We are a start-up supplying regional police bomb squads, and our first robots must be in their hands within the year. We need a tracked bomb disposal robot with an arm, gripper and cameras, driven from a distance.

1. Volume: 60 a year.
2. Packed for transport, it must fit a van bay 900 mm long, 750 mm wide and 750 mm high.
3. Mass ready to run: 70 kg.
4. It must climb and descend building stairs with steps up to 180 mm high and 260 mm deep, about 35 degrees.
5. Speed on level ground: at least 0.5 m/s.
6. The arm must reach at least 1.2 m from its shoulder and work with 5 kg when stretched out.
7. It must grasp objects up to 170 mm wide.
8. It must carry the squads' disruptors, whose barrels are 28 to 38 mm across.
9. The operator must see ahead, behind, and whatever the arm is doing.
10. Supply: 36 V, to suit the squads' chargers. A mission lasts 4 hours.
11. An emergency stop must disable tracks and arm without relying on software. The arm must not drop, and the video must stay on.
12. It works outdoors in rain and mud, and is washed down afterwards.
13. Squads must be able to change batteries, tracks and the gripping end with hand tools.
14. Build cost: aim at 45,000 dollars a robot.
15. The maker is a small general engineering shop with two fitters. There is no money for moulds or casting patterns.

# The design

**Stairs against the van bay**

The stairs set the length. Steps of 180 by 260 put the nosings 316 mm apart. A track with 564 mm between its hubs sometimes rests on a single nosing, and there the robot can pitch. It needs about 950 mm of support to keep three nosings under it. A fixed track that long is some 1,160 mm overall, and the bay allows 900. So I keep the short main tracks and add a tracked flipper at each corner, 271.5 mm from hub to tip. Laid in line with the main belts they give about 1,100 mm. Raised, they leave the robot about 780 mm long.

Four separate flipper drives would be the most agile choice. I use two, one for each end, on shafts that run through the hollow track hubs. That saves two 2 kg gearmotors with their gears and clutches. The price is that left and right flippers always move together.

For the loads I take 78 kg, my running sum of the pieces, plus 5 kg of payload. On a 35 degree stair the pull is 83 x 9.81 x sin 35 = 470 N. Each track has a 250 W motor, a 35:1 gearhead and 32:44 spur gears, rated at 30 Nm on the hub. At the belt's cord radius of 89.5 mm that is 335 N a side, 670 N in all. Speed is 3,000 / 35 x 32 / 44 = 62 rpm, or 0.58 m/s.

With the arm folded, about half the loaded weight rests on one flipper pair: 408 N x 0.2715 m = 111 Nm, against 120 rated and 170 peak. A fall onto a flipper could break teeth, so a multi-plate clutch sits inside the gear: 8 faces x 0.08 x 10.4 kN x 30 mm = 200 Nm. One flipper may take all of that. Its 15.94 mm square then sees about 240 MPa in torsion, or a little more because its corners are cut. That calls for hardened and tempered 42CrMo4.

**Hull and running gear without tooling**

Castings would suit the hull's shape, but there is no money for patterns. I fold a 3 mm 5052 tub, weld 8 mm 6061 sides to it, and bore the four hub seats in line after welding, so weld distortion doesn't reach the bearings. A 3 mm deck closes the top on foam. The electronics sit on a floor hatch that also cools them and comes down with them.

Each hub runs in two 35 x 55 bearings behind a lip seal, in a turned carrier with an O-ring. The bore's mouth has a 20 degree lead-in, because a square edge would cut the ring on its way in. A membrane vent lets the sealed hull breathe.

The toothed wheels are acetal, turned and drilled, and two keys drive each stack. At the 54 Nm peak, with only the main belt's two wheels working, the keys press on the acetal with 54 / 0.024 = 2,250 N over 294 mm2, about 8 MPa. A rib inside each belt runs between paired wheels and keeps the belt on. The rib can't climb a wheel, so the outer wheels come off to change a belt. Road wheels hang on rigid struts, which are simple but give no springing.

**An arm that folds into 900 mm**

A reach of 1.2 m can't lie straight in the bay. I use links of 530 and 406 mm and a hand of 281 mm to the pads' middle, 1,217 mm altogether, folded side by side. As the hand unfolds, its jaws pass the head's camera with 9 mm to spare, so the computer keeps the head straight until they are past. The upper arm is a bonded box tube of 50 x 90 x 2. The full shoulder moment stresses it to about 12 MPa through its screw holes.

The shoulder decides everything else. I estimate 79 Nm for the empty arm stretched level, and 5 kg adds 5 x 9.81 x 1.217 = 60 Nm, so 139 Nm. The size 25 strain wave reducer has a peak of 229 Nm but a mean limit of 140, and its motor can sustain about 195. Links 80 mm longer would each fit the bay too, but they add at least (14 + 5) x 9.81 x 0.08 = 15 Nm. The empty arm would then take at least 86 Nm, and steady work at full level reach would be limited to at most (140 - 86) / 13.5 = 4.0 kg. A bigger gear would thicken all three joints and add mass. So the links are hardly longer than the reach of 1.2 m asks. That is 1 Nm inside the limit on an estimated weight, so the arm must be weighed.

The turret's gear sees only the slope: 139 x sin 35 = 80 Nm. On level ground its bearing takes the whole 139 Nm as tilt, against 156 allowed while running. That leaves 17 Nm for jolts, and on a slope the robot tips sooner, so 5 kg at full reach is for level ground only. The elbow needs at most 70 Nm, even if all 9 kg beyond it sat at the wrist. Stretched forward with 5 kg, the arm uses up most of what keeps the robot from tipping over its front hubs: about 143 Nm, as the shoulder stands 22 mm ahead of them, against at most 66 x 9.81 x 0.28 = 181 Nm. The front flippers must then lie on the ground, and the computer holds the arm back until their encoder says so, then keeps them down while it is out.

Three different joints would be lighter. The cost aim decides for one module used three times: one set of drawings, one test bench, 180 alike a year. Each has a spring-applied brake and a hollow shaft.

The base stands on two rails screwed to bearers 160 mm apart. With the arm out, the rear pair of M6 screws holds down about 1.0 kN.

**Hand and head**

The wrist is a bought hollow actuator rated at 24 Nm; the payload asks for 14 and the hand for a little more. Roll has 12 Nm, enough for 5 kg held 245 mm off its axis. The gripper is two parallelograms with 155 mm links, so the pads stay parallel. A self-locking screw moves a crosshead through 25 mm, which swings the links 38 degrees and opens the pads to about 190 mm. Its 1,100 N gives about 120 N at the pads, and 5 kg then needs a friction of 0.2, which dry rubber provides; the hold on wet or muddy objects is to be tested.

A 42 mm sleeve with a clamping knob takes the disruptors. I haven't worked out the recoil. A sprung stop must back the barrel, which the knob alone may let fly, and soften the kick for the arm's gears; its size and travel wait for that sum, which needs the mass and speed of each disruptor's shot. Until then no disruptor may be fired from the arm.

Pan and tilt servos give 2.4 Nm. Even the whole 1.8 kg head at 100 mm would need 1.8. They have no brakes. Fixed cameras look out at both ends of the hull.

**Power, stop and cables**

Two 36 V, 10 Ah packs stand on the deck. The stop button has two contacts, and each drops its own contactor in series with the other. A wired line also opens the drives' bridges and sets the brakes. The head's feed branches off before the contactors, so radio and video stay alive, and so do the head servos. For a stop from a distance, a sealed safety radio receiver stands on the deck beside the arm, its two contacts in series with the button's; its sender, with a stop button of its own, lies with the operator's controls. A lost link stops the robot too, so this radio must carry as far as the one that drives it.

Coming down 3 m of stairs returns at most 83 x 9.81 x 3 = 2,440 J, and the brake resistor takes 500 W for 5 s, or 2,500 J. Those 60 J in hand, on an estimated mass, are too few to count on for one floor at speed; several without a pause are to be tested. Down every stair the computer, told by its inertial sensor, holds the drives to 0.15 m/s: 470 x 0.15 = 71 W, and the resistor sheds 100 W continuously.

The arm's leads run through 8 mm tubes inside the hollow shafts of turret, shoulder and elbow. These joints turn less than a full turn, so the leads only twist. Roll and pan are endless and have slip rings.

**Building and servicing it**

The hull is welded, bored and painted first. At each end the driven hub and its track motor go in, then the flipper drive, the other hub and the shafts. Each hub is pressed in before its inboard bearing, so a tube can back the outboard bearing's inner ring and no pressing force crosses the balls. Deck and hatch follow, then inner wheels, main belts, outer wheels and flippers. Joint modules and hand are tested on the bench, and the arm is built outward from its base.

In the field, each battery has four screws and a latched plug. With the tool block and the wrist's lid off and one lead unplugged, four screws release the hand.

**Check against the brief**

- Bay: met, about 780 x 680 x 670 mm in 900 x 750 x 750.
- Mass: missed, about 78 kg by my estimate. The shared joint module is part of the reason. I see no cheap way to shed 8 kg: will the buyer take 78?
- Stairs: drive force is sufficient, as 670 N for a pull of 470 leaves 200 N for the belts' drag; grip, balance and long descents to be tested.
- Speed: met by calculation, 0.58 m/s against 0.5.
- Reach: met, 1,217 mm against 1,200. Payload: not shown yet, and meant only for level ground with the front flippers down. The 139 Nm are barely under the gear's 140, so the arm must be weighed, and lightened if it is over; the turret's bearing has 17 Nm in hand, and this is to be tested.
- Grasp: met, about 190 mm against 170.
- Disruptors: missed. The barrels fit, and their weight comes off the payload, but none may be fired before the recoil is worked out and a stop backs the barrel; then recoil is to be tested.
- Views: met ahead and behind, with a camera at each end. Whether the arm's camera sees the gripper in every pose is to be tested.
- Supply: met, 36 V. Four hours: to be tested; 720 Wh allows a mean of 180 W.
- Stop: met in the circuit, for the button on the deck and for the radio stop, neither of which needs the computer. The video stays on, and brakes hold the arm, at the shoulder with 0.6 x 640 = 384 Nm against 139. Both stops are to be proved on the first robot, and the radio stop's range is to be tested.
- Rain and washing: open. The covers of column, forearm, hand, tool block, head and cameras, and the lamps' windows, have no gasket or sealant in the model yet and need one; then the whole robot is to be tested.
- Field changes: met, with hand tools and a small puller for the flippers' outer wheels.
- Tooling: met for our own pieces, which need no moulds or patterns. Whether the belts can be bought without a mould charge is still open.
- Cost: not costed. The shared joint, two flipper drives, bought gearmotors and plate work serve it, but prices and hours must be added up before release.
- Volume and first delivery: not shown. Two fitters must build more than one robot a week; their hours and the reducers' delivery time are to be worked out.

**Not yet in the model below**

- Release waits for: barrel stop, the covers' and windows' seals, the arm's weighing, the sum of costs, and the buyer's answer on mass.

design.py (build123d, millimetres) builds the pieces and their assembly, and ends with product, the parts list, where each made piece names the folder of its shop programs. Its other words: bodies: what moves as one, the first standing still; joins: how the copies of a body hold; joints: a tree, each at 0 in the pose drawn; loops: pins that close a linkage; couples: gears, screws, belts and cables; cables: drawn only; order: each copy with the way it comes from, and how far; show: about six seconds of the product at work; yearly: how many are made in a year; spec: the ratings, loads, sizes and flows of such a product; drives: what moves each axis; tools: tool points with their payload; tolerances: datums, sizes and fits that matter, by piece. Part 1 of 5:

FILE: design.py
"""Tracked bomb disposal robot: two main tracks, four flippers, a five-axis arm with gripper, and a pan-tilt camera."""
from contextlib import contextmanager
from functools import cache
from math import acos, atan, atan2, cos, degrees, dist, hypot, pi, radians, sin, tan

from build123d import *


# Tracks
HUB_X, HUB_Z = 282, 101
WHEEL_R, TIP_R, ROAD_R = 85, 36, 25  # the belts' tooth tips run on these
WHEEL_W, WHEEL_GAP = 17, 20  # wheels stand in pairs, and the belt's rib runs between them
WHEEL_TEETH, WHEEL_HOLES, WHEEL_HOLE_D, WHEEL_HOLE_CIRCLE = 48, 8, 34, 120
BELT_W, BELT_TOOTH, BELT_CORD, BELT_BACK, BELT_CLEAT, BELT_RIB = 60, 3.5, 4.5, 10, 19, 5
GROUND = HUB_Z - WHEEL_R - BELT_CLEAT  # the cleats' tips, in the hull's heights
TOOTH_PITCH = 2 * pi * (WHEEL_R + BELT_CORD) / WHEEL_TEETH
MAIN_Y, FLIPPER_Y = 234, 298  # middle planes of the belts
IDLER = (136, 192)
ROAD_X, ROAD_Z = 34, HUB_Z - WHEEL_R + ROAD_R
PLATE = 10  # flipper frames, bogie beams, struts and towers
BEAM_TOP, RAIL_TOP, STRUT_X, BUSH_Z = 64, 72, 100, 37
BEAM_X, SKID_T, SKID_LOW = 226, 6, HUB_Z - WHEEL_R + BELT_RIB + 0.5
SKID_SCREWS, TAB_AT = [(s * x, 0) for x in (17, 118, 206) for s in (1, -1)], (124, 47)
IDLER_TRAVEL = (-4, 22)  # takes up 9 mm of belt
RAIL_SCREWS = [(x, 0) for x in (-68, 0, 68)]
STRUT_SCREWS = [(-17, 35), (-10, 21)]  # from the strut's foot
TOWER_SCREWS = [(-22, -81), (22, -81)]  # from the idler's axle
FLAP_SCREWS = [(x, 62) for x in (-180, 0, 180)]

# Flippers
FLIPPER_L, FLIPPER_DROP = 271.5, 8.5
FLIPPER_TAPER = (WHEEL_R - TIP_R) / FLIPPER_L
GUIDE_SCREWS = [(94 + 41 * k, 53 - 7.6 * k) for k in range(4)]
SLIDER_SCREWS = [(116, 21), (116, -21)]
SLIDER_T, GUIDE_T, NUT_X, NUT_D, NUT_L = 4, 4, 128, 20, 22
COVER_AT, COVER_SCREWS = (205, 0), [(a * 13, b * 12) for a in (1, -1) for b in (1, -1)]
SHAFT_D, SHAFT_BODY_D, SQUARE = 20, 22, 16  # the flipper shafts drive by a square at each end
SQUARE_HOLE, SQUARE_FLATS, SQUARE_CORNER = SQUARE + 0.04, SQUARE - 0.06, 2  # the squares slide into their hubs by hand
KEY_W, SPROCKET_KEY = 6, (8, 7, 70)  # keys to DIN 6885

# Hull
HULL_X, HULL_Y, SIDE_T, SHEET, TAPE = 350, 186, 8, 3, 1
FLOOR_Z, DECK_Z, NOSE_LOW, NOSE_HIGH = 48, 190, 97, 166
HULL_IN, SIDE_TOP = HULL_Y - SIDE_T, DECK_Z - SHEET - TAPE
DECK_LINE = [(-HULL_X, NOSE_HIGH), (-238, DECK_Z), (322, DECK_Z), (HULL_X, 163)]
KEEL_LINE = [(HULL_X, NOSE_LOW), (303, FLOOR_Z), (-303, FLOOR_Z), (-HULL_X, NOSE_LOW)]
LIP, FOAM, SPACER_D = 18, 1.5, 6  # spacers round the screws stop the foam seals at TAPE, squeezed by a third
HATCH_X, HATCH_OPENING = 140, (116, 166)
HATCH_EDGE_SCREWS = [(x, s * (HULL_Y - SIDE_T / 2)) for x in (-114, -38, 38, 114) for s in (1, -1)]
HATCH_END_SCREWS = [(a * 130, b * 60) for a in (1, -1) for b in (1, -1)]
DECK_SCREWS = [(x, s * (HULL_Y - SIDE_T / 2)) for x in (-200, -76, 48, 172, 296) for s in (1, -1)]
BEARER_X, BEARER_W, BEARER_T = (-208, -48), 16, 30
DECK_POINTS, SIDE_POINT = [(-224, s * y) for y in (96, 161) for s in (1, -1)], (-165, 149)  # threads for accessories, blanked by screws
PANEL_T, PANEL_SCREWS = 8, [(s * (HULL_Y - SIDE_T / 2), z) for s in (1, -1) for z in (108, 148)]
LAMP_AT, LAMP_SHAPE = (134, 128), [(84, 122, 3), (124, 157, 3), (172, 155, 3), (172, 110, 3), (100, 102, 3)]
EYE_Z, EYE_SCREWS = 131, [(-26, 131), (26, 131)]
EYE_WINDOW_SCREWS, LAMP_WINDOW_SCREWS = [(a * 24, b * 23) for a in (1, -1) for b in (1, -1)], [(126, 150), (165, 149), (165, 116), (108, 110)]
PANEL_WAYS = [(0, EYE_Z), LAMP_AT, (-LAMP_AT[0], LAMP_AT[1])]
SPEAKER_AT, SPEAKER_SCREWS = (-10, 145), [(a * 27, b * 19) for a in (1, -1) for b in (1, -1)]
HANDLE_Y, HANDLE_Z, HANDLE_X, HANDLE_D, HANDLE_SCREW, HANDLE_SEAT = 140, 242, 92, 22, 140, 12
BATTERY_AT, BATTERY_PORT, BATTERY_SCREWS = (146, 55), (121, 0, 76), [(x, y) for x in (-128, 128) for y in (-22, 22)]
ARM_SOCKET, BATTERY_OUTLET = (290, -135), 25
LEAD_RISERS = [(322, 93), (310, 113)]  # where the packs' leads rise, to arch over into their glands
GLANDS, STOP_AT, SWITCH_AT = [(300, 150), (262, 150)], (214, 146), (174, 148)  # clear of the packs, which slide out to the rear
VENT_AT, VENT_M, VENT_STUD = (84, HANDLE_Y), 12, 10  # the sealed hull breathes here, sheltered by the far handle
RECEIVER_AT = (-228, 128)  # the radio stop's receiver takes two of the deck's threads; its lead enters in line with the bearers' holes
HATCH_Z, POWER_Z = FLOOR_Z - TAPE, 7
UNIT_AT = {"Servo drive": [(-56, 110), (56, -110)], "Computer": [(-56, -110)], "Contactor": [(22, 110), (84, 110)], "Brake resistor": [(96, 0)]}
UNIT_HEIGHT = {"Servo drive": 30, "Computer": 38, "Contactor": 52, "Brake resistor": 16}
UNIT_HOLES = {piece: [(0, s * (27 if piece == "Contactor" else 46)) for s in (1, -1)] for piece in UNIT_AT}
POWER_SIZE, POWER_SCREWS = (150, 108), [(a * 70, b * 35) for a in (1, -1) for b in (1, -1)]
POWER_PLUGS = {"on": (52, 10), "feed": (34, 12), "rail": (-12, 12), "ground": (-12, -8), "front drive": (-58, 16), "rear drive": (-58, 0), "arm": (-58, -16),
               "Computer": (-34, -33), "head": (40, -33), "stop": (54, 33), "coils": (34, 33), "enable": (66, 22), "run": (54, 47), "dump": (-58, 47)}

# Drives in the hull
CARRIER_D, CARRIER_CIRCLE, CARRIER_SCREWS, STACK_CIRCLE, FLANGE_CIRCLE = 64, 75, 6, 57, 46
LEAD_IN_L, LEAD_IN_ANGLE, LEAD_IN_R = 2, 20, 0.5  # the mouths of the carriers' bores ease the O-rings in, to ISO 3601-2
SPUR_M, PINION_TEETH, GEAR_TEETH = 2, 32, 44
SPUR_CENTRES = SPUR_M * (PINION_TEETH + GEAR_TEETH) / 2
MOTOR_Y, BRACKET_SCREWS = 124, [(a * 14, b * 42) for a in (1, -1) for b in (1, -1)]
PINION_JOURNAL = (HULL_IN - 2, HULL_IN + 5)  # the track pinion's far end runs in a 6805, which floats in an H7 seat in the hull's side
FLIP_M, FLIP_PINION, FLIP_TEETH, FLIP_SHIFT, FLIP_FACE = 2.5, 12, 33, 0.3, (92, 114)
FLIP_CENTRES, FLIP_ANGLE = FLIP_M * (FLIP_PINION + FLIP_TEETH) / 2, 126  # the pinion lies inboard, above the shaft
GEAR_LID_Z, GEAR_CASE_Z, GEAR_FLOOR_Z = 56, 69, (121, 133)
CLUTCH_D, CLUTCH_SEAT, LINING_T, LID_RECESS = 70, 40, 2, 65
PLATE_D, OUTER_PLATES, OUTER_PLATE_T, INNER_PLATE_T, PRESSURE_T = 76, 4, 1, 1.5, 3
SPLINE_W, SPLINE_R, SPRING_FITTED, CLUTCH_NUT_T = 6.5, 17.7, 5.1, 9

# Arm
TURRET_X, SHOULDER_Z, ARM_DROP = -304, 372, 1
UPPER_L, FORE_L, HAND_Y = 530, 406, -76
BASE_R, BASE_L, BASE_LOW, BASE_TOP, BASE_PLATE_T, GASKET_T = 47, 282, 206, 275, 9, 1
BASE_SCREWS = [(x, s * y) for x, y in ((36, 41), (108, 42), (277, 24)) for s in (1, -1)]
CAP_LOW, CAP_END, BASE_CAP_SCREWS, GREASE_PORTS = 267, 100, [(62, s * 42.5) for s in (1, -1)], (("+Y", 1), ("-X", -1), ("-Y", -1))
BRACKET_X, RAIL_Y, THUMB_Z, MOUNT_TOP = (38, 134), (60, 85), 211, 226
MOUNT_STEP, MOUNT_END, TAIL_TOP, BRACKET_SHELF, BRACKET_TOP, BRACKET_WALL = 152, 270, 208, 238, 259, 6
BRACKET_SIDE, BRACKET_PINS = [(49, 249), (123, 249)], [(52, 228), (120, 228)]
THUMB_X, BRACKET_DOWN = (46, 126), (66, 106)
LINK_R, WALL_Y, COVER_T, LIGHT_T = 45, 32, 2, 1.5  # WALL_Y: the face that carries a joint module; LIGHT_T: the large covers that the shoulder lifts
UPPER_Y, UPPER_NOSE, SPIGOT_L, TUBE_WALL = (48, 98), 150, 35, 2
SPIGOT_GAP = 0.3  # filled with epoxy
SPIGOT_SCREWS = [(UPPER_NOSE + SPIGOT_L / 2, s * 36.5) for s in (1, -1)]
RING_TOP, SEAL_CORD, SKIRT_BORE = 285, 2, 85.6
COLUMN_LOW, COLUMN_LEDGE, COLUMN_FACE, COLUMN_BLEND = RING_TOP + 0.5, 305, -22, 3
COLUMN_PLUGS, COLUMN_POINTS_Y, END_POINT = [(-25, -43), (25, -43)], 12, (75, 53)
FORE_Y, FORE_Z, FORE_WALL, ELBOW_R, WRIST_R = -28, (-40, 10), 2, 46, 40
FORE_SCREWS = [(x, z) for x in (-57, -160, -266, -356) for z in (6, -36)]
FIN_Y, FIN_TOP, PAN_X, FORE_SOCKET = 24, 52, -77, (-330, 0)
POST_SCREWS = [(-22, 43), (22, 43)]

# Joint module, from the reducer's back face
CAN_D, CAN_FLANGE, CAN_END, STATOR_D = 64, 5, -24, 52
REDUCER_D, REDUCER_L, FLEXSPLINE_D, OUTPUT_D, HOLLOW_D = 85, 46, 63.5, 56, 14
REDUCER_SEAT, TUBE_END, OUTPUT_BORE, CABLE_TUBE = 39.5, 38, 24, (-46, 40.5)  # where its screws bear, and the cable way through it
MOUNT_CIRCLE, OUTPUT_CIRCLE, SHIELD_CIRCLE, BRAKE_CIRCLE = 77, 42, 58, 42
BOARD_Z, BOARD_T, BOARD_D, NOTCH_W, NOTCH_R = -44, 1.6, 63, 12, 24
DRIVER_PLUGS = {"in": (0, 22), "motor": (0, -16), "brake": (-11.2, -23.6), "encoder": (11, -23.6)}
RING_D, RING_Z, SENSOR_AT = 30, (-42.5, -39.5), (0, 15.8)  # the angle sensor is on the board's back, 0.5 off the ring's rim, in 56 to 79 mT
BRIDGE_Z, TRUNK_BODY, TRUNK_SCREWS = (-50.6, -47.6), (6, 18, 5.6), [(0, -12.5), (0, 12.5)]
BRIDGE_SOCKET, SHELF_SOCKET, TRUNK_WAY = 12, 38, 22  # the trunk's sockets from the joint's axis, and the bore that passes its plug
JOINT_RATIO, JOINT_SPEED = 640, 15
WRIST_CIRCLE, WRIST_OUT_CIRCLE, SERVO_CIRCLE, SERVO_OUT_CIRCLE = 67, 30, 33, 16

# Hand, from the wrist axis
HOUSING_X, HOUSING_Y, HOUSING_Z = (-54, 50), 30, (-34, 64)
ROLL_M, ROLL_PINION, ROLL_TEETH = 1, 20, 46
ROLL_CENTRES = ROLL_M * (ROLL_PINION + ROLL_TEETH) / 2
ROLL_PLATE_SCREWS = [(s * 24, -28) for s in (1, -1)] + [(s * 23, 57) for s in (1, -1)]
ROLL_PLATE_PINS = [(-9, 53), (0, -30)]  # they line up the pinion's two bearings
HAND_SCREWS, HAND_PINS, HAND_WALL = [(a * 12, b * 26) for a in (1, -1) for b in (1, -1)], [(0, 26), (0, -26)], 4  # a key reaches them past the guard tube
LID_SCREWS = [(x, y) for x in (-30, 45) for y in (-17, 17)]
TOOL_X, TOOL_AXIS, TOOL_R, SLEEVE_D, SLEEVE_BORE = (-45, 37), (-68, 15), 32, 48, 42
TOOL_SCREWS = [(-22, -18), (22, -18), (22, -4)]
TOOL_COVER_SCREWS, TOOL_FRONT, TOOL_WALL, TOOL_SHELF = [(-96.5, -9), (-39.5, -9), (-76, -97), (-34, -107.8), (17, -38)], 4, 2, 5
KNOB_X, SLEEVE_TAIL, FIRING_AT = -4, 45, (-39, -72)
TOOL_PANEL_SCREWS = [(-76, -22), (-60, -77), (-91, -54), (-60, -44)]
TOOL_PORTS, LASER_AT, TOOL_CAP = [(-83, -39), (-86, -68)], (-74, -80), (-66, -63)
PALM_X, PALM_GAP, PALM_PLATE_T = (78, 88), 11, 4
PALM_SCREWS, FLANGE_SCREWS = [(92.5, 24), (92.5, -24)], [(a * 11, b * 19.5) for a in (1, -1) for b in (1, -1)]
OUTER_PIVOT, INNER_PIVOT, FINGER_L, FINGER_W, TONGUE_T = (97, 62), (114, 46), 155, 21.6, 8
CRANK_PIN, GRIP_STROKE = (108, 11), 25

# Camera head, from the pan axis
POST_TOP, HEAD_Z, HEAD_X, HEAD_Y, TILT_Z = 72, (75, 216), 31, (-33, 32), 172
HEAD_SCREWS = [(a * 28, z) for a in (1, -1) for z in (127, 179)]
CAP_AT, HEAD_FRONT = [(2, 156), (2, 130)], 4.5
CASE_X, CASE_Y, CASE_H = (-25, 80), (-102, -36), 36
CASE_MID = sum(CASE_Y) / 2
CASE_WALL, CASE_SIDE, LAMP_FRONT = 2, 3.5, 9
CASE_SCREWS = [(CASE_MID + a * 27, b * 30) for a in (1, -1) for b in (1, -1)]
LAMP_SCREWS = [(CASE_MID + a * 14, 59 + b * 14) for a in (1, -1) for b in (1, -1)]
LAMP_FEET = [(8, CASE_MID + s * 21) for s in (1, -1)]
ZOOM_SCREWS = [(x, CASE_MID) for x in (22, 38)]
ANTENNA_AT, CONDUIT_Z, CONDUIT_D = (-2, 22), 61, 14
WRAP_X, WRAP_PITCH, WRAP_TURNS = -208, 20, 5

TIGHT = 0.02  # the seats of bearings (N7) and keys (P9) are this much under size
SNUG = 0.01  # shafts in bearings (k5) and dowels (m6) are this much over size; the holes that hold dowels, and the seats of the thinnest bearings, this much under
DOWEL_ROOM = 0.03  # the holes that go over dowels are this much over size, unless they are reamed together with their mates
DOWEL_POSITION, FLAT_PLACE = 0.02, 0.03  # the zone of a dowel's hole, and how far a flat of a flipper shaft's square may stray each way
WHEEL_TIGHT = 0.1  # bearing seats in acetal; each wheel also lies between its shoulder and the belt's rib
CLINCH_D, STANDOFF_D = 5.4, 4.2  # the holes of a self-clinching nut M4 and standoff M3
COARSE = {2.5: 0.45, 3: 0.5, 4: 0.7, 5: 0.8, 6: 1, 8: 1.25, 10: 1.5}
CLEAR = {2.5: 2.9, 3: 3.4, 4: 4.5, 5: 5.5, 6: 6.6, 8: 9}
CUT, COMMON, O = Mode.SUBTRACT, Mode.INTERSECT, [(0, 0)]
HOLES, SECTIONS = [], []  # the holes and the turned sections that have been built, for the machines


# Sketches and features. Points on a face are (y, z) across X, (x, z) across Y and (x, y) across Z.
def way(face):
    return Vector(*[float(face[0] + "1") * (face[1] == a) for a in "XYZ"])


def spot(axis, level, p):
    return Vector(*{"X": (level, *p), "Y": (p[0], level, p[1]), "Z": (*p, level)}[axis])


def seat(face, level, p=(0, 0), turn=0):
    """The place whose z stands on that face."""
    return Location(Plane(spot(face[1], level, p), way("+Y" if face[1] == "X" else "+X"), way(face))) * Rot(0, 0, turn)


def polar(r, angle, at=(0, 0)):
    return at[0] + r * cos(radians(angle)), at[1] + r * sin(radians(angle))


def circle_of(n, d, start=0, at=(0, 0)):
    return [polar(d / 2, start + 360 * k / n, at) for k in range(n)]


def shifted(points, by):
    return [(p[0] + by[0], p[1] + by[1], *p[2:]) for p in points]


def flipped(points):
    return [(p[0], -p[1], *p[2:]) for p in reversed(points)]


def chain(runs):
    """A face inside runs of one point, or of three on an arc, with straight lines between them."""
    edges = []
    for run, after in zip(runs, runs[1:] + runs[:1]):
        if len(run) == 3:
            edges.append(Edge.make_three_point_arc(*run))
        if (Vector(run[-1]) - Vector(after[0])).length > 1e-6:
            edges.append(Edge.make_line(run[-1], after[0]))
    face = Face(Wire(edges))
    return face if face.normal_at().Z > 0 else -face


def outline(*corners):
    """A polygon; a third number rounds that corner."""
    points, runs = [Vector(c[0], c[1]) for c in corners], []
    for k, (p, c) in enumerate(zip(points, corners)):
        if len(c) < 3 or not c[2]:
            runs.append([p])
            continue
        a, b = (points[k - 1] - p).normalized(), (points[(k + 1) % len(points)] - p).normalized()
        half = acos(a.dot(b)) / 2
        runs.append([p + a * (c[2] / tan(half)), p + (a + b).normalized() * (c[2] / sin(half) - c[2]), p + b * (c[2] / tan(half))])
    return chain(runs)


def rect(u0, u1, v0, v1, r=0):
    return outline((u0, v0, r), (u1, v0, r), (u1, v1, r), (u0, v1, r))


def bevelled(u0, u1, v0, v1, c):
    return outline((u0 + c, v0), (u1 - c, v0), (u1, v0 + c), (u1, v1 - c), (u1 - c, v1), (u0 + c, v1), (u0, v1 - c), (u0, v0 + c))


def disc(d, at=(0, 0)):
    return Face(Wire.make_circle(d / 2, Plane((*at, 0))))


def wrap_angles(circles):
    """Where a taut band, running anticlockwise, meets and leaves each circle (x, y, r)."""
    off = [degrees(atan2(b[1] - a[1], b[0] - a[0]) - acos((a[2] - b[2]) / dist(a[:2], b[:2]))) for a, b in zip(circles, circles[1:] + circles[:1])]
    return [(off[k - 1], off[k - 1] + (off[k] - off[k - 1]) % 360) for k in range(len(circles))]


def wrap(*circles, grow=0):
    return chain([[polar(c[2] + grow, t, c) for t in (a, (a + b) / 2, b)] for c, (a, b) in zip(circles, wrap_angles(circles))])


def slot(p, q, width):
    return wrap((*p, width / 2), (*q, width / 2))


def blended(r, *faces):
    """The sketches as one, with their inside corners rounded."""
    face = faces[0].fuse(*faces[1:]).clean().face()
    hollow = [v for v in face.vertices() if sum(face.is_inside(polar(0.05, 10 * k + 1, (v.X, v.Y))) for k in range(36)) > 19]
    face = face.fillet_2d(r, hollow)
    return face if face.normal_at().Z > 0 else -face


def bossed(face, screws, d, r):
    """A pocket's sketch that leaves a boss round each screw, with its corners rounded for the cutter."""
    room = max((face - [disc(d, p) for p in screws]).faces(), key=lambda f: f.area)
    face = Face(room.outer_wire().offset_2d(-r).offset_2d(r))
    return face if face.normal_at().Z > 0 else -face


def inset(line, by):
    """A polyline moved to its right."""
    points = [Vector(*p) for p in line]
    sides = [Vector(d.Y, -d.X).normalized() for d in (b - a for a, b in zip(points, points[1:]))]
    return [tuple(p + (a + b) * (by / (1 + a.dot(b))))[:2] for p, a, b in zip(points, sides[:1] + sides, sides + sides[-1:])]


def rounded(line, r):
    return [line[0], *((*p, r) for p in line[1:-1]), line[-1]]


def strip(line, t, r):
    """The section of a sheet that is bent along the line, with an inside radius r."""
    return outline(*rounded(line, r + t), *rounded(inset(line, t), r)[::-1])


def involute(module, teeth, shift=0, backlash=0.2):
    """A gear's section, 20 degrees, with a tooth on +x."""
    r = module * teeth / 2
    base, runs = r * cos(radians(20)), []
    inv = lambda radius: tan(acos(min(base / radius, 1))) - acos(min(base / radius, 1))
    half = lambda radius: degrees((pi / 2 + 2 * shift * tan(radians(20))) / teeth - backlash / 2 / r + inv(r) - inv(radius))
    root, tip = r - (1.25 - shift) * module, r + (1 + shift) * module
    low = max(root, base)
    flank = (low, (2 * low + tip) / 3, tip)
    for k in range(teeth):
        at = 360 * k / teeth
        runs += [[polar(root, at - half(root))], [polar(f, at - half(f)) for f in flank], [polar(f, at + half(f)) for f in flank[::-1]], [polar(root, at + half(root))]]
    return chain(runs)


def hexagon(flats, turn=0):
    return outline(*circle_of(6, flats / cos(pi / 6), turn))


def slab(axis, low, high, *faces, mode=Mode.ADD):
    """Extrudes the sketches along an axis, from low to high."""
    plane = {"X": Plane.YZ.offset(low), "Y": Plane.XZ.offset(-low), "Z": Plane.XY.offset(low)}[axis]
    extrude([plane * f for f in faces], high - low, dir=way("+" + axis), mode=mode)


def turned(*corners, mode=Mode.ADD):
    """Revolves a section of (diameter, z) about Z; a third number chamfers that corner."""
    points, section = [Vector(c[0] / 2, c[1]) for c in corners], []
    for k, (p, c) in enumerate(zip(points, corners)):
        section += [p + (q - p).normalized() * c[2] for q in (points[k - 1], points[(k + 1) % len(points)])] if len(c) > 2 else [p]
    revolve(Plane.XZ * chain([[p] for p in section]), Axis.Z, mode=mode)
    SECTIONS.append(([(p.X, p.Y) for p in section], mode))


def ring(bore, d, low, high, edge=0, mode=Mode.ADD):
    turned(*[(*c, edge) if edge and c[0] else c for c in ((bore, low), (d, low), (d, high), (bore, high))], mode=mode)


def sink(face, level, points, d, depth, turn=0):
    with Locations(*[Rot(0, 0, turn) * seat(face, level, p) for p in points]):
        Cylinder(d / 2, depth, align=(Align.CENTER, Align.CENTER, Align.MAX), mode=CUT)


def drill(face, level, points, d, depth, kind="drill", turn=0, **more):
    """Holes into the face that lies at this level, turned about Z. kind: drill, flat (a counterbore), ream or tap."""
    sink(face, level, points, d, depth, turn)
    HOLES.extend(dict(at=tuple(spot(face[1], level, p).rotate(Axis.Z, turn)), out=tuple(way(face).rotate(Axis.Z, turn)), d=d, depth=depth, kind=kind, **more) for p in points)


def clear(face, level, points, m, depth, head=0):
    """Clearance holes for screws, counterbored to the depth head."""
    if head:
        drill(face, level, points, {2.5: 5, 3: 6.5, 4: 8, 5: 9.5, 6: 11}[m], head, "flat")
    drill(face, level - head * float(face[0] + "1"), points, CLEAR[m], depth - head)


def tap(face, level, points, m, depth, through=False, pitch=0):
    """Threads; a blind one's core hole goes two pitches deeper."""
    pitch = pitch or COARSE[m]
    if not through:
        sink(face, level, points, m - pitch, depth + 2 * pitch)
    drill(face, level, points, m, depth, "tap", pitch=pitch, through=through)


def keyway(low, high, bore, width, to):
    slab("Z", low, high, rect(bore / 4, to, -width / 2, width / 2), mode=CUT)


def threads(face, level, points, m, depth, male=False, pitch=0):
    """A bought unit's threads."""
    return [{"male": male, "d": m, "pitch": pitch or COARSE[m], "from": tuple(spot(face[1], level, p)), "to": tuple(spot(face[1], level, p) - way(face) * depth)} for p in points]


# Hull: a welded tub under a screwed deck, with a hatch in its floor
SEAL_LINE = inset(DECK_LINE, SHEET + TAPE)


def lip(end):
    """Where the tub's wall meets the seal at that end, and the angle at which its lip runs inward"""
    p, q = (SEAL_LINE if end < 0 else SEAL_LINE[::-1])[:2]
    return (end * HULL_X, p[1] + (q[1] - p[1]) * (end * HULL_X - p[0]) / (q[0] - p[0])), degrees(atan2(q[1] - p[1], q[0] - p[0]))


TUB_LINE = [polar(LIP, lip(1)[1], lip(1)[0]), lip(1)[0], *KEEL_LINE, lip(-1)[0], polar(LIP, lip(-1)[1], lip(-1)[0])]
OPENING = (-HATCH_OPENING[0], HATCH_OPENING[0], -HATCH_OPENING[1], HATCH_OPENING[1], 3)


def lead_in_section():
    """What the lead-in takes off the mouth of a carrier's bore, as radius and height over the side's outer face"""
    bore, low = CARRIER_D / 2, -LEAD_IN_L - 1
    mouth = bore + LEAD_IN_L * tan(radians(LEAD_IN_ANGLE))
    return outline((0, low), (bore, low), (bore, -LEAD_IN_L, LEAD_IN_R), (mouth, 0, LEAD_IN_R), (mouth + 1, 0), (mouth + 1, 1), (0, 1))


def side_features(side):
    """side: -1 left, 1 right. The left motor drives the rear hub, the right one the front hub."""
    slab("Y", -SIDE_T / 2, SIDE_T / 2, outline(lip(-1)[0], (*SEAL_LINE[1], 2), (*SEAL_LINE[2], 2), lip(1)[0], *((*p, 2 * SHEET) for p in KEEL_LINE)))
    slab("Y", -SIDE_T / 2, SIDE_T / 2, *(disc(CARRIER_D, (s * HUB_X, HUB_Z)) for s in (1, -1)), mode=CUT)
    for s in (1, -1):
        mouth = seat("+Y" if side > 0 else "-Y", side * SIDE_T / 2, (s * HUB_X, HUB_Z))
        revolve(mouth * (Plane.XZ * lead_in_section()), Axis.Z.located(mouth), mode=CUT)
    pockets = [(-176, -130, 74, 138), (-94, -46, 74, 150), (26, 64, 74, 168), (-38, 18, 74, 116), (72, 178, 124, 168), (side * 210 - 22, side * 210 + 22, 74, 150),
               (100, 178, 72, 102), (-156, -100, 144, 168), (238, 312, 146, 170)]
    slab("Y", -side * 1.5 - 2.5, -side * 1.5 + 2.5, *(rect(*p, 11) for p in pockets), mode=CUT)
    pinion, seat_depth = (-side * (HUB_X - SPUR_CENTRES), HUB_Z), PINION_JOURNAL[1] + 0.5 - HULL_IN
    slab("Y", *sorted(side * (y - SIDE_T / 2) for y in (0, seat_depth)), disc(37 + SNUG, pinion), mode=CUT)
    fives = [p for s in (1, -1) for p in shifted(STRUT_SCREWS, (s * STRUT_X, RAIL_TOP))] + circle_of(CARRIER_SCREWS, CARRIER_CIRCLE, 0, (-side * HUB_X, HUB_Z))
    fives += shifted(TOWER_SCREWS, IDLER) + shifted(BRACKET_SCREWS, pinion) + [SIDE_POINT]
    tap("+Y", SIDE_T / 2, fives, 5, SIDE_T, True)
    clear("+Y", SIDE_T / 2, circle_of(CARRIER_SCREWS, CARRIER_CIRCLE, 0, (side * HUB_X, HUB_Z)), 5, SIDE_T)  # these screws go on into the flipper drive
    tap("+Y", SIDE_T / 2, FLAP_SCREWS, 4, SIDE_T, True)
    tap("+Z", SIDE_TOP, [(x, 0) for x, y in DECK_SCREWS if y > 0], 4, 10)
    tap("-Z", FLOOR_Z, [(x, 0) for x, y in HATCH_EDGE_SCREWS if y > 0], 4, 10)
    for face, s in (("+X", 1), ("-X", -1)):
        tap(face, s * HULL_X, [(0, z) for y, z in PANEL_SCREWS if y > 0], 4, 10)


@cache
def make_left_side():
    with BuildPart() as part:
        side_features(-1)
        tap("+Y", SIDE_T / 2, shifted(SPEAKER_SCREWS, SPEAKER_AT), 3, SIDE_T, True)
        drill("+Y", SIDE_T / 2, [SPEAKER_AT], 10, SIDE_T)  # the speaker's lead
    return part.part


@cache
def make_right_side():
    with BuildPart() as part:
        side_features(1)
    return part.part


@cache
def make_tub():
    with BuildPart() as part:
        slab("Y", -HULL_IN, HULL_IN, strip(TUB_LINE, SHEET, SHEET))
        slab("Z", FLOOR_Z, FLOOR_Z + SHEET, rect(*OPENING), mode=CUT)
        drill("-Z", FLOOR_Z, HATCH_END_SCREWS, CLINCH_D, SHEET)
        for face, s in (("+X", 1), ("-X", -1)):
            drill(face, s * HULL_X, PANEL_WAYS, 10, SHEET)  # leads of camera and lamps
    return part.part


UNIT_STUDS = [p for piece, places in UNIT_AT.items() for at in places for p in shifted(UNIT_HOLES[piece], at)]


@cache
def make_hatch():  # carries and cools the electronics, which come out with it
    with BuildPart() as part:
        slab("Z", -SHEET, 0, rect(-HATCH_X, HATCH_X, -HULL_Y - 1.5, HULL_Y + 1.5, 4))
        clear("+Z", 0, HATCH_EDGE_SCREWS + HATCH_END_SCREWS, 4, SHEET)
        drill("+Z", 0, UNIT_STUDS, 4, SHEET)
        drill("+Z", 0, POWER_SCREWS, STANDOFF_D, SHEET)
    return part.part


@cache
def make_hatch_gasket():
    with BuildPart() as part:
        slab("Z", 0, FOAM, rect(-HATCH_X, HATCH_X, -HULL_Y, HULL_Y, 4))
        slab("Z", 0, FOAM, rect(*OPENING), mode=CUT)
        drill("+Z", FOAM, HATCH_EDGE_SCREWS + HATCH_END_SCREWS, SPACER_D, FOAM)
    return part.part


@cache
def make_bearer():  # two carry the arm under the deck
    with BuildPart() as part:
        slab("Y", -HULL_IN, HULL_IN, rect(-BEARER_W / 2, BEARER_W / 2, -BEARER_T, 0))
        tap("+Z", 0, [(0, s * sum(RAIL_Y) / 2) for s in (1, -1)], 6, 19)
        drill("+X", BEARER_W / 2, [(s * y, -BEARER_T / 2) for y in (14, 42, 100, 128, 156) for s in (1, -1)], 18, BEARER_W)
    return part.part


BATTERY_NUTS = [p for s in (1, -1) for p in shifted(BATTERY_SCREWS, (BATTERY_AT[0], s * BATTERY_AT[1]))]


@cache
def make_deck():
    with BuildPart() as part:
        slab("Y", -HULL_Y, HULL_Y, strip(DECK_LINE, SHEET, SHEET))
        clear("+Z", DECK_Z, DECK_SCREWS, 4, SHEET)
        clear("+Z", DECK_Z, [(x, s * sum(RAIL_Y) / 2) for x in BEARER_X for s in (1, -1)], 6, SHEET)
        clear("+Z", DECK_Z, [(a * HANDLE_SCREW, b * HANDLE_Y) for a in (1, -1) for b in (1, -1)], 6, SHEET)
        drill("+Z", DECK_Z, BATTERY_NUTS + DECK_POINTS, CLINCH_D, SHEET)
        drill("+Z", DECK_Z, GLANDS, 20.2, SHEET)
        drill("+Z", DECK_Z, [ARM_SOCKET, STOP_AT], 16.2, SHEET)
        drill("+Z", DECK_Z, [SWITCH_AT], 22.3, SHEET)
        drill("+Z", DECK_Z, [VENT_AT, RECEIVER_AT], VENT_M + 0.2, SHEET)
    return part.part


@cache
def make_sealing_tape():
    with BuildPart() as part:
        slab("Y", -SIDE_T / 2, SIDE_T / 2, strip(inset(DECK_LINE, SHEET + TAPE - FOAM), FOAM, 2))
        slab("Y", -SIDE_T, SIDE_T, rect(1 - HULL_X, HULL_X - 3, 0, DECK_Z), mode=COMMON)
        sink("+Z", DECK_Z, [(x, 0) for x, y in DECK_SCREWS if y > 0], SPACER_D, 10)
    return part.part


@cache
def make_end_tape():
    with BuildPart() as part:
        slab("Z", 0, FOAM, rect(-SIDE_T / 2, SIDE_T / 2, -HULL_IN, HULL_IN))
    return part.part


@cache
def make_seal_spacer():
    with BuildPart() as part:
        ring(4.2, SPACER_D, 0, TAPE)
    return part.part


@cache
def make_clinch_nut():  # closed, so that no water passes; it stands on the sheet's back
    with BuildPart() as part:
        turned((4, -1.4), (CLINCH_D + TIGHT, -1.4), (CLINCH_D + TIGHT, 0), (6.4, 0), (6.4, 11, 0.5), (0, 11), (0, 6), (4, 6))
    return part.part


def lamp_outline(side, grow=0):
    return outline(*[(side * (y + grow * (1 if y > LAMP_AT[0] else -1)), z + grow * (1 if z > LAMP_AT[1] else -1), r) for y, z, r in LAMP_SHAPE])


@cache
def make_end_panel():  # the rear one is like the front one
    with BuildPart() as part:
        slab("X", -4, PANEL_T, rect(-HULL_Y, HULL_Y, NOSE_LOW, NOSE_HIGH + 3, 2))
        slab("X", -4, 0, rect(-HULL_Y, HULL_Y, NOSE_LOW, NOSE_HIGH + 1), mode=CUT)  # the ledge that is left holds the deck's end down on its seal
        for s in (1, -1):
            slab("X", 0, 3.5, rect(s * 70 - 34, s * 70 + 34, 104, 158, 7.5), mode=CUT)
            slab("X", PANEL_T - 2, PANEL_T, lamp_outline(s, 0.4), mode=CUT)
            slab("X", 1.5, PANEL_T, rect(s * LAMP_AT[0] - 23, s * LAMP_AT[0] + 23, LAMP_AT[1] - 14, LAMP_AT[1] + 14, 6), mode=CUT)
            slab("X", PANEL_T - 2, PANEL_T, outline((s * 44, 104, 3), (s * 60, 104, 3), (s * 66, 128, 3), (s * 84, 160, 3), (s * 54, 160, 3), (s * 44, 132, 3)), mode=CUT)
            tap("+X", PANEL_T - 2, [(s * y, z) for y, z in LAMP_WINDOW_SCREWS], 3, PANEL_T - 2, True)
        drill("+X", PANEL_T, PANEL_WAYS, 10, PANEL_T)
        clear("+X", PANEL_T, PANEL_SCREWS, 4, PANEL_T)
        clear("-X", 0, EYE_SCREWS, 4, PANEL_T, 4.5)
    return part.part


@cache
def make_lamp_window():
    with BuildPart() as part:
        slab("X", -1, 1, lamp_outline(1))
        clear("+X", 1, LAMP_WINDOW_SCREWS, 3, 2)
    return part.part


@cache
def make_lamp_module():
    with BuildPart() as part:
        slab("X", 0, 1.6, rect(-22, 22, -13, 13, 6))
        slab("X", 1.6, 4.2, *(slot((y, -4), (y, 4), 16) for y in (-10, 10)))
    return part.part


@cache
def make_eye_case():
    with BuildPart() as part:
        slab("X", 0, 16, rect(-33, 33, -32, 32, 2))
        slab("X", 14, 16, rect(-29.4, 29.4, -28.4, 28.4, 3.4), mode=CUT)
        slab("X", 0, 11, rect(-19, 19, -19, 19, 4), mode=CUT)
        drill("+X", 14, O, 18, 3)
        tap("+X", 14, EYE_WINDOW_SCREWS, 3, 7.5)
        tap("-X", 0, shifted(EYE_SCREWS, (0, -EYE_Z)), 4, 8)
    return part.part


@cache
def make_eye_window():
    with BuildPart() as part:
        slab("X", 0, 2, rect(-29, 29, -28, 28, 3))
        clear("+X", 2, EYE_WINDOW_SCREWS, 3, 2)
    return part.part


@cache
def make_drive_camera():
    with BuildPart() as part:
        slab("X", -8, 0, rect(-16, 16, -16, 16, 3))
        slab("X", 0, 2.8, disc(16))
    return part.part


@cache
def make_speaker_case():
    with BuildPart() as part:
        slab("Z", 0, 17, bevelled(-31, 31, -23, 23, 8))
        slab("Z", 0, 4, rect(-31, 31, -23, 23, 3))
        slab("Z", 4, 17, *(disc(7, p) for p in SPEAKER_SCREWS), mode=CUT)
        slab("Z", 0, 14.5, rect(-22, 22, -17, 17, 6), mode=CUT)
        slab("Z", 14.5, 17, *(slot((s * 4, v), (s * (18 - abs(v) / 4), v), 3.6) for s in (1, -1) for v in (-12, -4, 4, 12)), mode=CUT)
        clear("+Z", 4, SPEAKER_SCREWS, 3, 4)
    return part.part


@cache
def make_speaker():
    with BuildPart() as part:
        slab("Z", -3, 0, rect(-20, 20, -15, 15, 6))
        slab("Z", -11, -3, disc(20))
    return part.part


@cache
def make_handle_end():
    with BuildPart() as part:
        rise, heel, screw = HANDLE_Z - DECK_Z, 60, [(HANDLE_SCREW - HANDLE_X, 0)]
        slab("Y", -14, 14, outline((0, rise + 14), (20, rise + 14, 12), (heel, 26, 14), (heel, 0), (22, 0), (18, rise - 14, 10), (0, rise - 14)))
        slab("X", 0, heel, outline((-14, 0), (14, 0), (14, rise + 14, 13.9), (-14, rise + 14, 13.9)), mode=COMMON)
        slab("X", 0, 12, disc(HANDLE_D + 0.1, (0, rise)), mode=CUT)
        clear("+Z", 45, screw, 6, 45, 45 - HANDLE_SEAT)
    return part.part


@cache
def make_handle_tube():
    with BuildPart() as part:
        ring(HANDLE_D - 4, HANDLE_D, -HANDLE_X - 12, HANDLE_X + 12)
    return part.part


@cache
def make_battery():
    with BuildPart() as part:
        slab("X", -121, 121, outline((-46, 0), (46, 0), (46, 60), (36, 86, 3), (-36, 86, 3), (-46, 60)))
        slab("Y", -50, 50, outline((-121, 0), (121, 0), (121, 68), (111, 86), (-111, 86), (-121, 68)), mode=COMMON)
        for x in (-104, -52, 0, 52, 104):
            slab("X", x - 6, x + 6, outline((-51, 0), (51, 0), (51, 56), (38, 80), (-38, 80), (-51, 56)))
        slab("Z", 0, 6, rect(-135, 135, -30, 30, 6))
        slab("X", 105, BATTERY_PORT[0], disc(20, BATTERY_PORT[1:]))
        sink("+Z", 6, BATTERY_SCREWS, CLEAR[4], 6)
        sink("+X", BATTERY_PORT[0], [BATTERY_PORT[1:]], 12, 8)
    return part.part


@cache
def make_battery_plug():
    with BuildPart() as part:
        slab("X", -8, 0, disc(12))
        slab("X", 0, 14, disc(22))
        slab("X", 14, 34, disc(18))
        slab("Z", -14, 0, disc(14, (BATTERY_OUTLET, 0)))
    return part.part


@cache
def make_socket():  # a jam-nut receptacle of the MIL-DTL-5015 kind
    with BuildPart() as part:
        turned((9, -7), (16, -7), (16, 0), (28, 0), (28, 3), (22, 3), (22, 18), (9, 18))
    return part.part


@cache
def make_angle_plug():  # its cable leaves toward +x
    with BuildPart() as part:
        turned((22, 6), (28, 6, 1), (28, 12), (26.5, 13), (28, 14), (28, 20), (26.5, 21), (28, 22), (28, 28, 1), (22, 28), (22, 33), (25, 33, 1), (25, 45, 1), (19, 45), (19, 64), (0, 64), (0, 18), (22, 18))
        with Locations((0, 0, 64)):
            Sphere(10.5)
        slab("X", 0, 24, disc(19, (0, 64)))
        slab("X", 24, 34, disc(23, (0, 64)))
        slab("X", 34, 42, rect(-13, 13, 55, 73, 5))
        slab("Z", 70, 74.5, *(disc(5, (38, s * 9.5)) for s in (1, -1)))  # the cable clamp's screws
    return part.part


@cache
def make_gland(m):  # to EN 62444
    with BuildPart() as part:
        turned((0, -8), (m, -8), (m, 0), (m + 3, 0), (m + 3, 16), (m, 21), (0, 21))
        slab("Z", 0, 3.5, hexagon(m + 3.2))
        sink("+Z", 21, O, 10.2, 29)
    return part.part


@cache
def make_vent():  # its membrane passes air and keeps water out
    with BuildPart() as part:
        turned((7, -VENT_STUD), (VENT_M, -VENT_STUD, 0.8), (VENT_M, 0), (15.5, 0), (15.5, 6, 1), (0, 6), (0, 3), (7, 3))
        slab("Z", 0, 3, hexagon(16) - disc(7))
        slab("Z", 3.3, 4.5, rect(-9, 9, -3, 3), mode=CUT)  # the way between membrane and cap
    return part.part


@cache
def make_stop_receiver():  # its lead leaves through the stud
    with BuildPart() as part:
        feet = shifted(DECK_POINTS[::2], (-RECEIVER_AT[0], -RECEIVER_AT[1]))
        slab("Z", 0, 3, slot(*feet, 14))
        slab("Z", 0, 45, rect(-8, 28, -25, 26, 4))
        turned((7, -VENT_STUD), (VENT_M, -VENT_STUD, 0.8), (VENT_M, 1), (7, 1))
        sink("+Z", 3, feet, CLEAR[4], 3)
    return part.part


@cache
def make_panel_nut(m):
    with BuildPart() as part:
        slab("Z", 0, 3, hexagon(m + 3, 30))
        sink("+Z", 3, O, m, 3)
    return part.part


@cache
def make_hole_plug():
    with BuildPart() as part:
        turned((6, -5), (10, -5, 0.6), (10, 0), (12, 0), (12, 1), (0, 1), (0, 0), (6, 0))
    return part.part


@cache
def make_grommet(d, length, bore):
    with BuildPart() as part:
        turned((bore, -length), (d + 0.1, -length), (d + 0.1, 0), (d + 3, 0), (d + 3, 1), (bore, 1))
    return part.part


@cache
def make_stop_button():
    with BuildPart() as part:
        turned((0, -32), (15, -32), (15, -8), (16, -8), (16, 0), (22, 0), (22, 8), (30, 10), (30, 18, 3), (0, 18))
    return part.part


SWITCH_STUDS, SWITCH_LOW = [(-9, 0), (9, 0)], -46


@cache
def make_main_switch():
    with BuildPart() as part:
        turned((0, -36), (36, -36, 2), (36, -SHEET), (22, -SHEET), (22, 8, 1), (0, 8))
        slab("Z", 8, 20, rect(-10, 10, -3, 3, 2))
        slab("Z", SWITCH_LOW, -36, *(disc(6, p) for p in SWITCH_STUDS))
    return part.part


@cache
def make_board_spacer():
    with BuildPart() as part:
        ring(3, STANDOFF_D, 0, SHEET + POWER_Z)
    return part.part


@cache
def make_power_board():
    with BuildPart() as part:
        slab("Z", 0, BOARD_T, rect(-POWER_SIZE[0] / 2, POWER_SIZE[0] / 2, -POWER_SIZE[1] / 2, POWER_SIZE[1] / 2))
        sink("+Z", BOARD_T, POWER_SCREWS, 3.2, BOARD_T)
    return part.part


UNIT_PORTS, CONTACTOR_STUDS = (-28, -14, 0, 14, 28), [(-9, 0), (9, 0)]


def cased_unit(piece):
    """A case that is cooled through its flange, with its sockets on top"""
    with BuildPart() as part:
        slab("Z", 0, 3, rect(-50, 50, -52, 52, 4))
        slab("Z", 3, UNIT_HEIGHT[piece], rect(-50, 50, -40, 40, 3))
        sink("+Z", 3, UNIT_HOLES[piece], CLEAR[4], 3)
        sink("+Z", UNIT_HEIGHT[piece], [(0, y) for y in UNIT_PORTS], 10, 6)
    return part.part


@cache
def make_servo_drive():
    return cased_unit("Servo drive")


@cache
def make_computer():
    return cased_unit("Computer")


@cache
def make_contactor():
    with BuildPart() as part:
        top = UNIT_HEIGHT["Contactor"]
        slab("Z", 0, 3, slot(*UNIT_HOLES["Contactor"], 14))
        ring(0, 40, 0, top - 8, 1)
        slab("Z", top - 8, top, *(disc(8, p) for p in CONTACTOR_STUDS))
        sink("+Z", 3, UNIT_HOLES["Contactor"], CLEAR[4], 3)
    return part.part


@cache
def make_brake_resistor():
    with BuildPart() as part:
        slab("Z", 0, 3, rect(-15, 15, -52, 52, 3))
        slab("Z", 3, UNIT_HEIGHT["Brake resistor"], rect(-15, 15, -40, 40, 1))
        sink("+Z", 3, UNIT_HOLES["Brake resistor"], CLEAR[4], 3)
    return part.part


# Track drive; a hub's z is the distance from the hull's middle plane
GROOVE = (61.7, 181, 183)  # the carrier's O-ring
HUB_CLIP, SHAFT_CLIP = (33, 158.4, 160), (39, 288, 289.6)  # grooves to DIN 471 and 472

HUB_END, HUB_KEY_Z, STACK_KEY_Z, STACK_HOLES = 291.5, 146, 243, circle_of(4, STACK_CIRCLE, 45)


@cache
def make_carrier():
    with BuildPart() as part:
        bore = 55 - TIGHT
        turned((bore, 160, 0.5), (CARRIER_D - 0.05, 160, 1), (CARRIER_D - 0.05, HULL_Y), (86, HULL_Y), (86, 192, 0.5), (CARRIER_D, 192), (CARRIER_D, 199, 0.5), (bore, 199, 0.5), (bore, 182), (50, 182), (50, 170), (bore, 170))
        ring(GROOVE[0], CARRIER_D, *GROOVE[1:], mode=CUT)
        clear("+Z", 192, circle_of(CARRIER_SCREWS, CARRIER_CIRCLE), 5, 6)
    return part.part


@cache
def make_o_ring(bore, cord):  # squeezed by a fifth
    with BuildPart() as part:
        Torus((bore + cord) / 2, cord / 2)
    return part.part


@cache
def make_circlip(bore, d):
    with BuildPart() as part:
        ring(bore, d, 0, 1.5)
        slab("Z", 0, 1.5, rect(-3, 3, 0, d), mode=CUT)
    return part.part


@cache
def make_shaft_seal(bore, d):
    with BuildPart() as part:
        turned((d + 0.1, 0), (d + 0.1, 7), (bore, 7), (bore, 4.5), (bore + 4, 5), (d - 3, 5), (d - 3, 0))
    return part.part


@cache
def make_hollow_hub():
    with BuildPart() as part:
        width, height, length = SPROCKET_KEY
        turned((24, 134, 0.5), (35 + SNUG, 134, 1), (35 + SNUG, 192), (42, 192, 0.5), (42, 200), (66, 200), (66, 207, 0.5), (45, 207), (45, HUB_END, 1),
               (37 - TIGHT, HUB_END, 0.5), (37 - TIGHT, 279), (32, 279, 0.5), (32, 271), (28, 271), (28, 208), (24, 204))
        ring(HUB_CLIP[0], 36, *HUB_CLIP[1:], mode=CUT)
        ring(30, *SHAFT_CLIP, mode=CUT)
        tap("+Z", 207, STACK_HOLES, 5, 7, True)
        slab("X", 14.5, 18, slot((0, HUB_KEY_Z - 7), (0, HUB_KEY_Z + 7), KEY_W - TIGHT), mode=CUT)
        for s in (1, -1):
            slab("X", s * 20.5 - 2, s * 20.5 + 2, slot(*((0, STACK_KEY_Z + e * (length - width) / 2) for e in (1, -1)), width - TIGHT), mode=CUT)
    return part.part


@cache
def make_key(width, height, length):
    with BuildPart() as part:
        slab("X", 0, height, slot((0, (width - length) / 2), (0, (length - width) / 2), width))
    return part.part


@cache
def make_hub_gear():
    with BuildPart() as part:
        slab("Z", 146, 158, involute(SPUR_M, GEAR_TEETH))
        turned((0, 134), (54, 134, 0.5), (54, 146), (0, 146))
        turned((0, 134), (36, 134), (35.04, 134.5), (35.04, 157.5), (36, 158), (0, 158), mode=CUT)
        keyway(134, 158, 35, KEY_W, 20.7)
        drill("+Z", 158, circle_of(12, 66, 15), 11, 12)
        tap("+Y", 27, [(0, 140)], 5, 10, True)
    return part.part


@cache
def make_track_pinion():
    with BuildPart() as part:
        shoulder, end = PINION_JOURNAL
        slab("Z", 145, 159, involute(SPUR_M, PINION_TEETH))
        turned((0, 134), (30, 134, 0.5), (30, 145), (28, 145), (28, shoulder), (25 + SNUG, shoulder), (25 + SNUG, end, 0.5), (0, end))
        turned((0, 134), (15, 134), (14.02, 134.5), (14.02, 158.5), (15, 159), (20, 159), (20, end), (0, end), mode=CUT)
        keyway(134, 159, 14, 5, 9.3)
        drill("+Z", 159, circle_of(8, 42, 22.5), 10, 14)
        tap("+X", 15, [(0, 139.5)], 5, 6, True)
    return part.part


@cache
def make_motor_bracket():
    with BuildPart() as part:
        slab("X", -24, 24, outline((-48, MOTOR_Y), (48, MOTOR_Y), (48, HULL_IN), (36, HULL_IN), (36, MOTOR_Y + 9, 5.5), (-36, MOTOR_Y + 9, 5.5), (-36, HULL_IN), (-48, HULL_IN)))
        slab("Z", MOTOR_Y, MOTOR_Y + 9, disc(32), mode=CUT)
        clear("+Z", MOTOR_Y + 9, circle_of(4, 45, 45), 5, 9, 5.2)
        drill("-Z", MOTOR_Y, BRACKET_SCREWS, 9.5, 16, "flat")
        clear("+Z", HULL_IN, BRACKET_SCREWS, 5, HULL_IN - MOTOR_Y - 16)
    return part.part


TRACK_MOTOR_TAPS = ("+Z", 0, circle_of(4, 45, 45), 5, 10)


@cache
def make_track_motor():  # gearhead, motor, brake and encoder
    with BuildPart() as part:
        turned((0, -172), (50, -172, 2), (50, -142), (56, -142, 1), (56, -62), (52, -62), (52, -58), (56, -58), (56, 0, 0.5), (31.95, 0), (31.95, 3), (14.2, 3), (14.2, -12), (0, -12))
        sink(*TRACK_MOTOR_TAPS)
    return part.part


@cache
def make_track_motor_shaft():  # with its key
    with BuildPart() as part:
        turned((0, -11.9), (14, -11.9), (14, 35, 0.5), (0, 35))
        slab("X", 4, 9, slot((0, 14), (0, 31), 5))
    return part.part


SPROCKET_KEYWAY = 25.8


@cache
def make_sprocket():
    with BuildPart() as part:
        root, length = WHEEL_R + BELT_TOOTH, WHEEL_W + WHEEL_GAP / 2
        turned((45.1, 0, 0.5), (72, 0), (72, 12), (162, 12), (162, 0), (2 * root, 0), (2 * root, WHEEL_W), (72, WHEEL_W), (72, length), (45.1, length, 0.5))
        drill("-Z", 0, circle_of(WHEEL_TEETH, 2 * root - 1.4), 6.6, WHEEL_W)
        slab("Z", 0, WHEEL_W, *(disc(WHEEL_HOLE_D, p) for p in circle_of(WHEEL_HOLES, WHEEL_HOLE_CIRCLE)), mode=CUT)
        clear("-Z", 0, STACK_HOLES, 5, length, 7)  # the screws only keep the stack on; the keys drive it
        slab("Z", 0, length, rect(-SPROCKET_KEYWAY, SPROCKET_KEYWAY, -SPROCKET_KEY[0] / 2, SPROCKET_KEY[0] / 2), mode=CUT)
    return part.part


def belt_runs(circles):
    """The belt's cord line as (length, place at a distance along it); a place is a point and its outward angle."""
    angles, runs = wrap_angles(circles), []
    for k, (c, (a, b)) in enumerate(zip(circles, angles)):
        r, d = c[2] + BELT_CORD, circles[(k + 1) % len(circles)]
        runs.append((radians(b - a) * r, lambda s, c=c, a=a, r=r: (polar(r, a + degrees(s / r), c), a + degrees(s / r))))
        runs.append((dist(polar(r, b, c), polar(d[2] + BELT_CORD, b, d)), lambda s, p=polar(r, b, c), b=b: (polar(s, b + 90, p), b)))
    return runs


def belt_teeth(circles, pitch=TOOTH_PITCH):
    """Even places round the belt, about a pitch apart, from the middle of its first straight."""
    runs, teeth = belt_runs(circles), []
    length = sum(run[0] for run in runs)
    count = round(length / pitch)
    for k in range(count):
        s = (runs[0][0] + runs[1][0] / 2 + k * length / count) % length
        for run, place in runs:
            if s < run:
                teeth.append(place(s))
                break
            s -= run
    return teeth


def tooth_phase(circles, k):
    """The angle of the tooth in the middle of the belt's wrap round circle k."""
    middle = polar(circles[k][2], sum(wrap_angles(circles)[k]) / 2, circles[k])
    return min(belt_teeth(circles), key=lambda tooth: dist(tooth[0], middle))[1] % (360 / WHEEL_TEETH)


def belt(circles):
    at = lambda tooth, along, out: polar(along, tooth[1] + 90, polar(out - BELT_CORD, tooth[1], tooth[0]))
    teeth = belt_teeth(circles)
    with BuildPart() as part:
        slab("Y", -BELT_W / 2, BELT_W / 2, wrap(*circles, grow=BELT_BACK))
        slab("Y", -BELT_W / 2, BELT_W / 2, *(outline(at(t, -3.5, BELT_BACK - 1), at(t, 3.5, BELT_BACK - 1), at(t, 1.5, BELT_CLEAT), at(t, -1.5, BELT_CLEAT)) for t in belt_teeth(circles, 4 * TOOTH_PITCH)))
        inside = outline(*[at(t, *p) for t in teeth for p in ((-2.4, BELT_TOOTH + 0.1), (-1, 0), (1, 0), (2.4, BELT_TOOTH + 0.1))])
        rib = WHEEL_GAP / 2 - 1
        slab("Y", -BELT_W / 2, -rib, inside, mode=CUT)
        slab("Y", rib, BELT_W / 2, inside, mode=CUT)
        slab("Y", -rib, rib, wrap(*circles, grow=-BELT_RIB), mode=CUT)
    return part.part


MAIN_WHEELS = ((-HUB_X, HUB_Z, WHEEL_R), (HUB_X, HUB_Z, WHEEL_R), (*IDLER, TIP_R))
FLIPPER_WHEELS = ((0, 0, WHEEL_R), (FLIPPER_L, 0, TIP_R))


@cache
def make_main_belt():
    return belt(MAIN_WHEELS)


@cache
def make_flipper_belt():
    return belt(FLIPPER_WHEELS)


# Running gear, about the main belt's middle plane
@cache
def make_bogie_beam():
    with BuildPart() as part:
        low = SKID_LOW + SKID_T
        slab("Y", -PLATE / 2, PLATE / 2, outline((-BEAM_X, low, 2), (BEAM_X, low, 2), (190, 56, 30), (134, BEAM_TOP, 20), (-134, BEAM_TOP, 20), (-190, 56, 30)))
        slab("Y", -PLATE / 2, PLATE / 2, *(wrap((s * 146, 44, 9), (s * 186, 40, 6)) for s in (1, -1)), disc(18, (0, 42)), *(slot((s * 62, 40), (s * 76, 40), 14) for s in (1, -1)), mode=CUT)
        drill("+Y", PLATE / 2, [(s * ROAD_X, ROAD_Z) for s in (1, -1)], 10, PLATE, "ream")
        tap("+Y", PLATE / 2, [(s * STRUT_X, BUSH_Z) for s in (1, -1)], 6, PLATE, True)
        tap("+Y", PLATE / 2, [(s * TAB_AT[0], TAB_AT[1]) for s in (1, -1)], 4, PLATE, True)
        tap("+Z", BEAM_TOP, RAIL_SCREWS, 5, 9)
        tap("-Z", low, SKID_SCREWS, 4, 9)
    return part.part


@cache
def make_skid():  # the belt's rib slides on it over a step's edge
    with BuildPart() as part:
        half, rib = BEAM_X - 4, WHEEL_GAP / 2 - 1
        slab("Y", -rib, rib, outline((SKID_T - half, 0), (half - SKID_T, 0), (half, SKID_T), (-half, SKID_T)))
        clear("-Z", 0, SKID_SCREWS, 4, SKID_T, 3.6)
    return part.part


@cache
def make_beam_tab():
    with BuildPart() as part:
        slab("Y", -1, 1, rect(-11, 11, -12, 6, 3))
        clear("+Y", 1, O, 4, 2)
    return part.part


@cache
def make_bogie_rail():
    with BuildPart() as part:
        slab("X", -130, 130, rect(-8, 8, BEAM_TOP, RAIL_TOP))
        clear("+Z", RAIL_TOP, RAIL_SCREWS, 5, RAIL_TOP - BEAM_TOP, 5)
        clear("-Z", BEAM_TOP, [(s * STRUT_X, 0) for s in (1, -1)], 5, RAIL_TOP - BEAM_TOP, 5)
    return part.part


@cache
def make_strut():  # rigid
    with BuildPart() as part:
        slab("Y", -PLATE / 2, PLATE / 2, outline((-10, 0), (10, 0), (10, 6, 3), (-14, 47, 7), (-27, 40, 7), (-10, 7, 5)))
        clear("+Y", PLATE / 2, STRUT_SCREWS, 5, PLATE)
        tap("-Z", 0, O, 5, 9)
    return part.part


BLOCK_L = MAIN_Y - PLATE / 2 - HULL_Y


@cache
def make_strut_block():
    with BuildPart() as part:
        slab("Y", -BLOCK_L / 2, BLOCK_L / 2, rect(-26, -1, 8, 43))
        clear("+Y", BLOCK_L / 2, STRUT_SCREWS, 5, BLOCK_L)
    return part.part


@cache
def make_bush():
    with BuildPart() as part:
        turned((6.6, 0), (18, 0, 0.5), (18, 18, 0.5), (11, 18), (11, 8), (6.6, 8))
    return part.part


@cache
def make_tower():  # from the idler's axle
    with BuildPart() as part:
        half = [(32, -108, 8), (32, -64, 8), (19, -44, 8), (19, IDLER_TRAVEL[1] + 4, 10)]
        slab("Y", -PLATE / 2, PLATE / 2, outline(*half, *[(-x, z, r) for x, z, r in half[::-1]]))
        slab("Y", -PLATE / 2, PLATE / 2, slot((0, IDLER_TRAVEL[0]), (0, IDLER_TRAVEL[1] + 10), 10.3), mode=CUT)
        slab("Y", -PLATE / 2, PLATE / 2, rect(-3.5, 3.5, -101, IDLER_TRAVEL[0]), mode=CUT)
        slab("Y", -PLATE / 2, PLATE / 2, rect(-NUT_D / 2 - 0.5, NUT_D / 2 + 0.5, -88, -88 + NUT_L + 0.4), mode=CUT)
        clear("+Y", PLATE / 2, TOWER_SCREWS, 5, PLATE)
    return part.part


@cache
def make_tower_block():
    with BuildPart() as part:
        end = BLOCK_L / 2
        slab("Z", -102, -70, outline((-32, -end), (32, -end), (32, end), (13, end), (13, end - 8, 3.5), (-13, end - 8, 3.5), (-13, end), (-32, end)))
        clear("+Y", end, TOWER_SCREWS, 5, BLOCK_L)
        slab("Z", -102, -70, rect(-15, 15, 4 - end, end - 12, 7.5), mode=CUT)
    return part.part


FLAP_LINE = [(0, 70), (0, 52), (15, 40)]


@cache
def make_mud_flap():
    with BuildPart() as part:
        slab("X", -205, 205, strip(FLAP_LINE[::-1], 2, 2))
        clear("-Y", 0, FLAP_SCREWS, 4, 2)
    return part.part
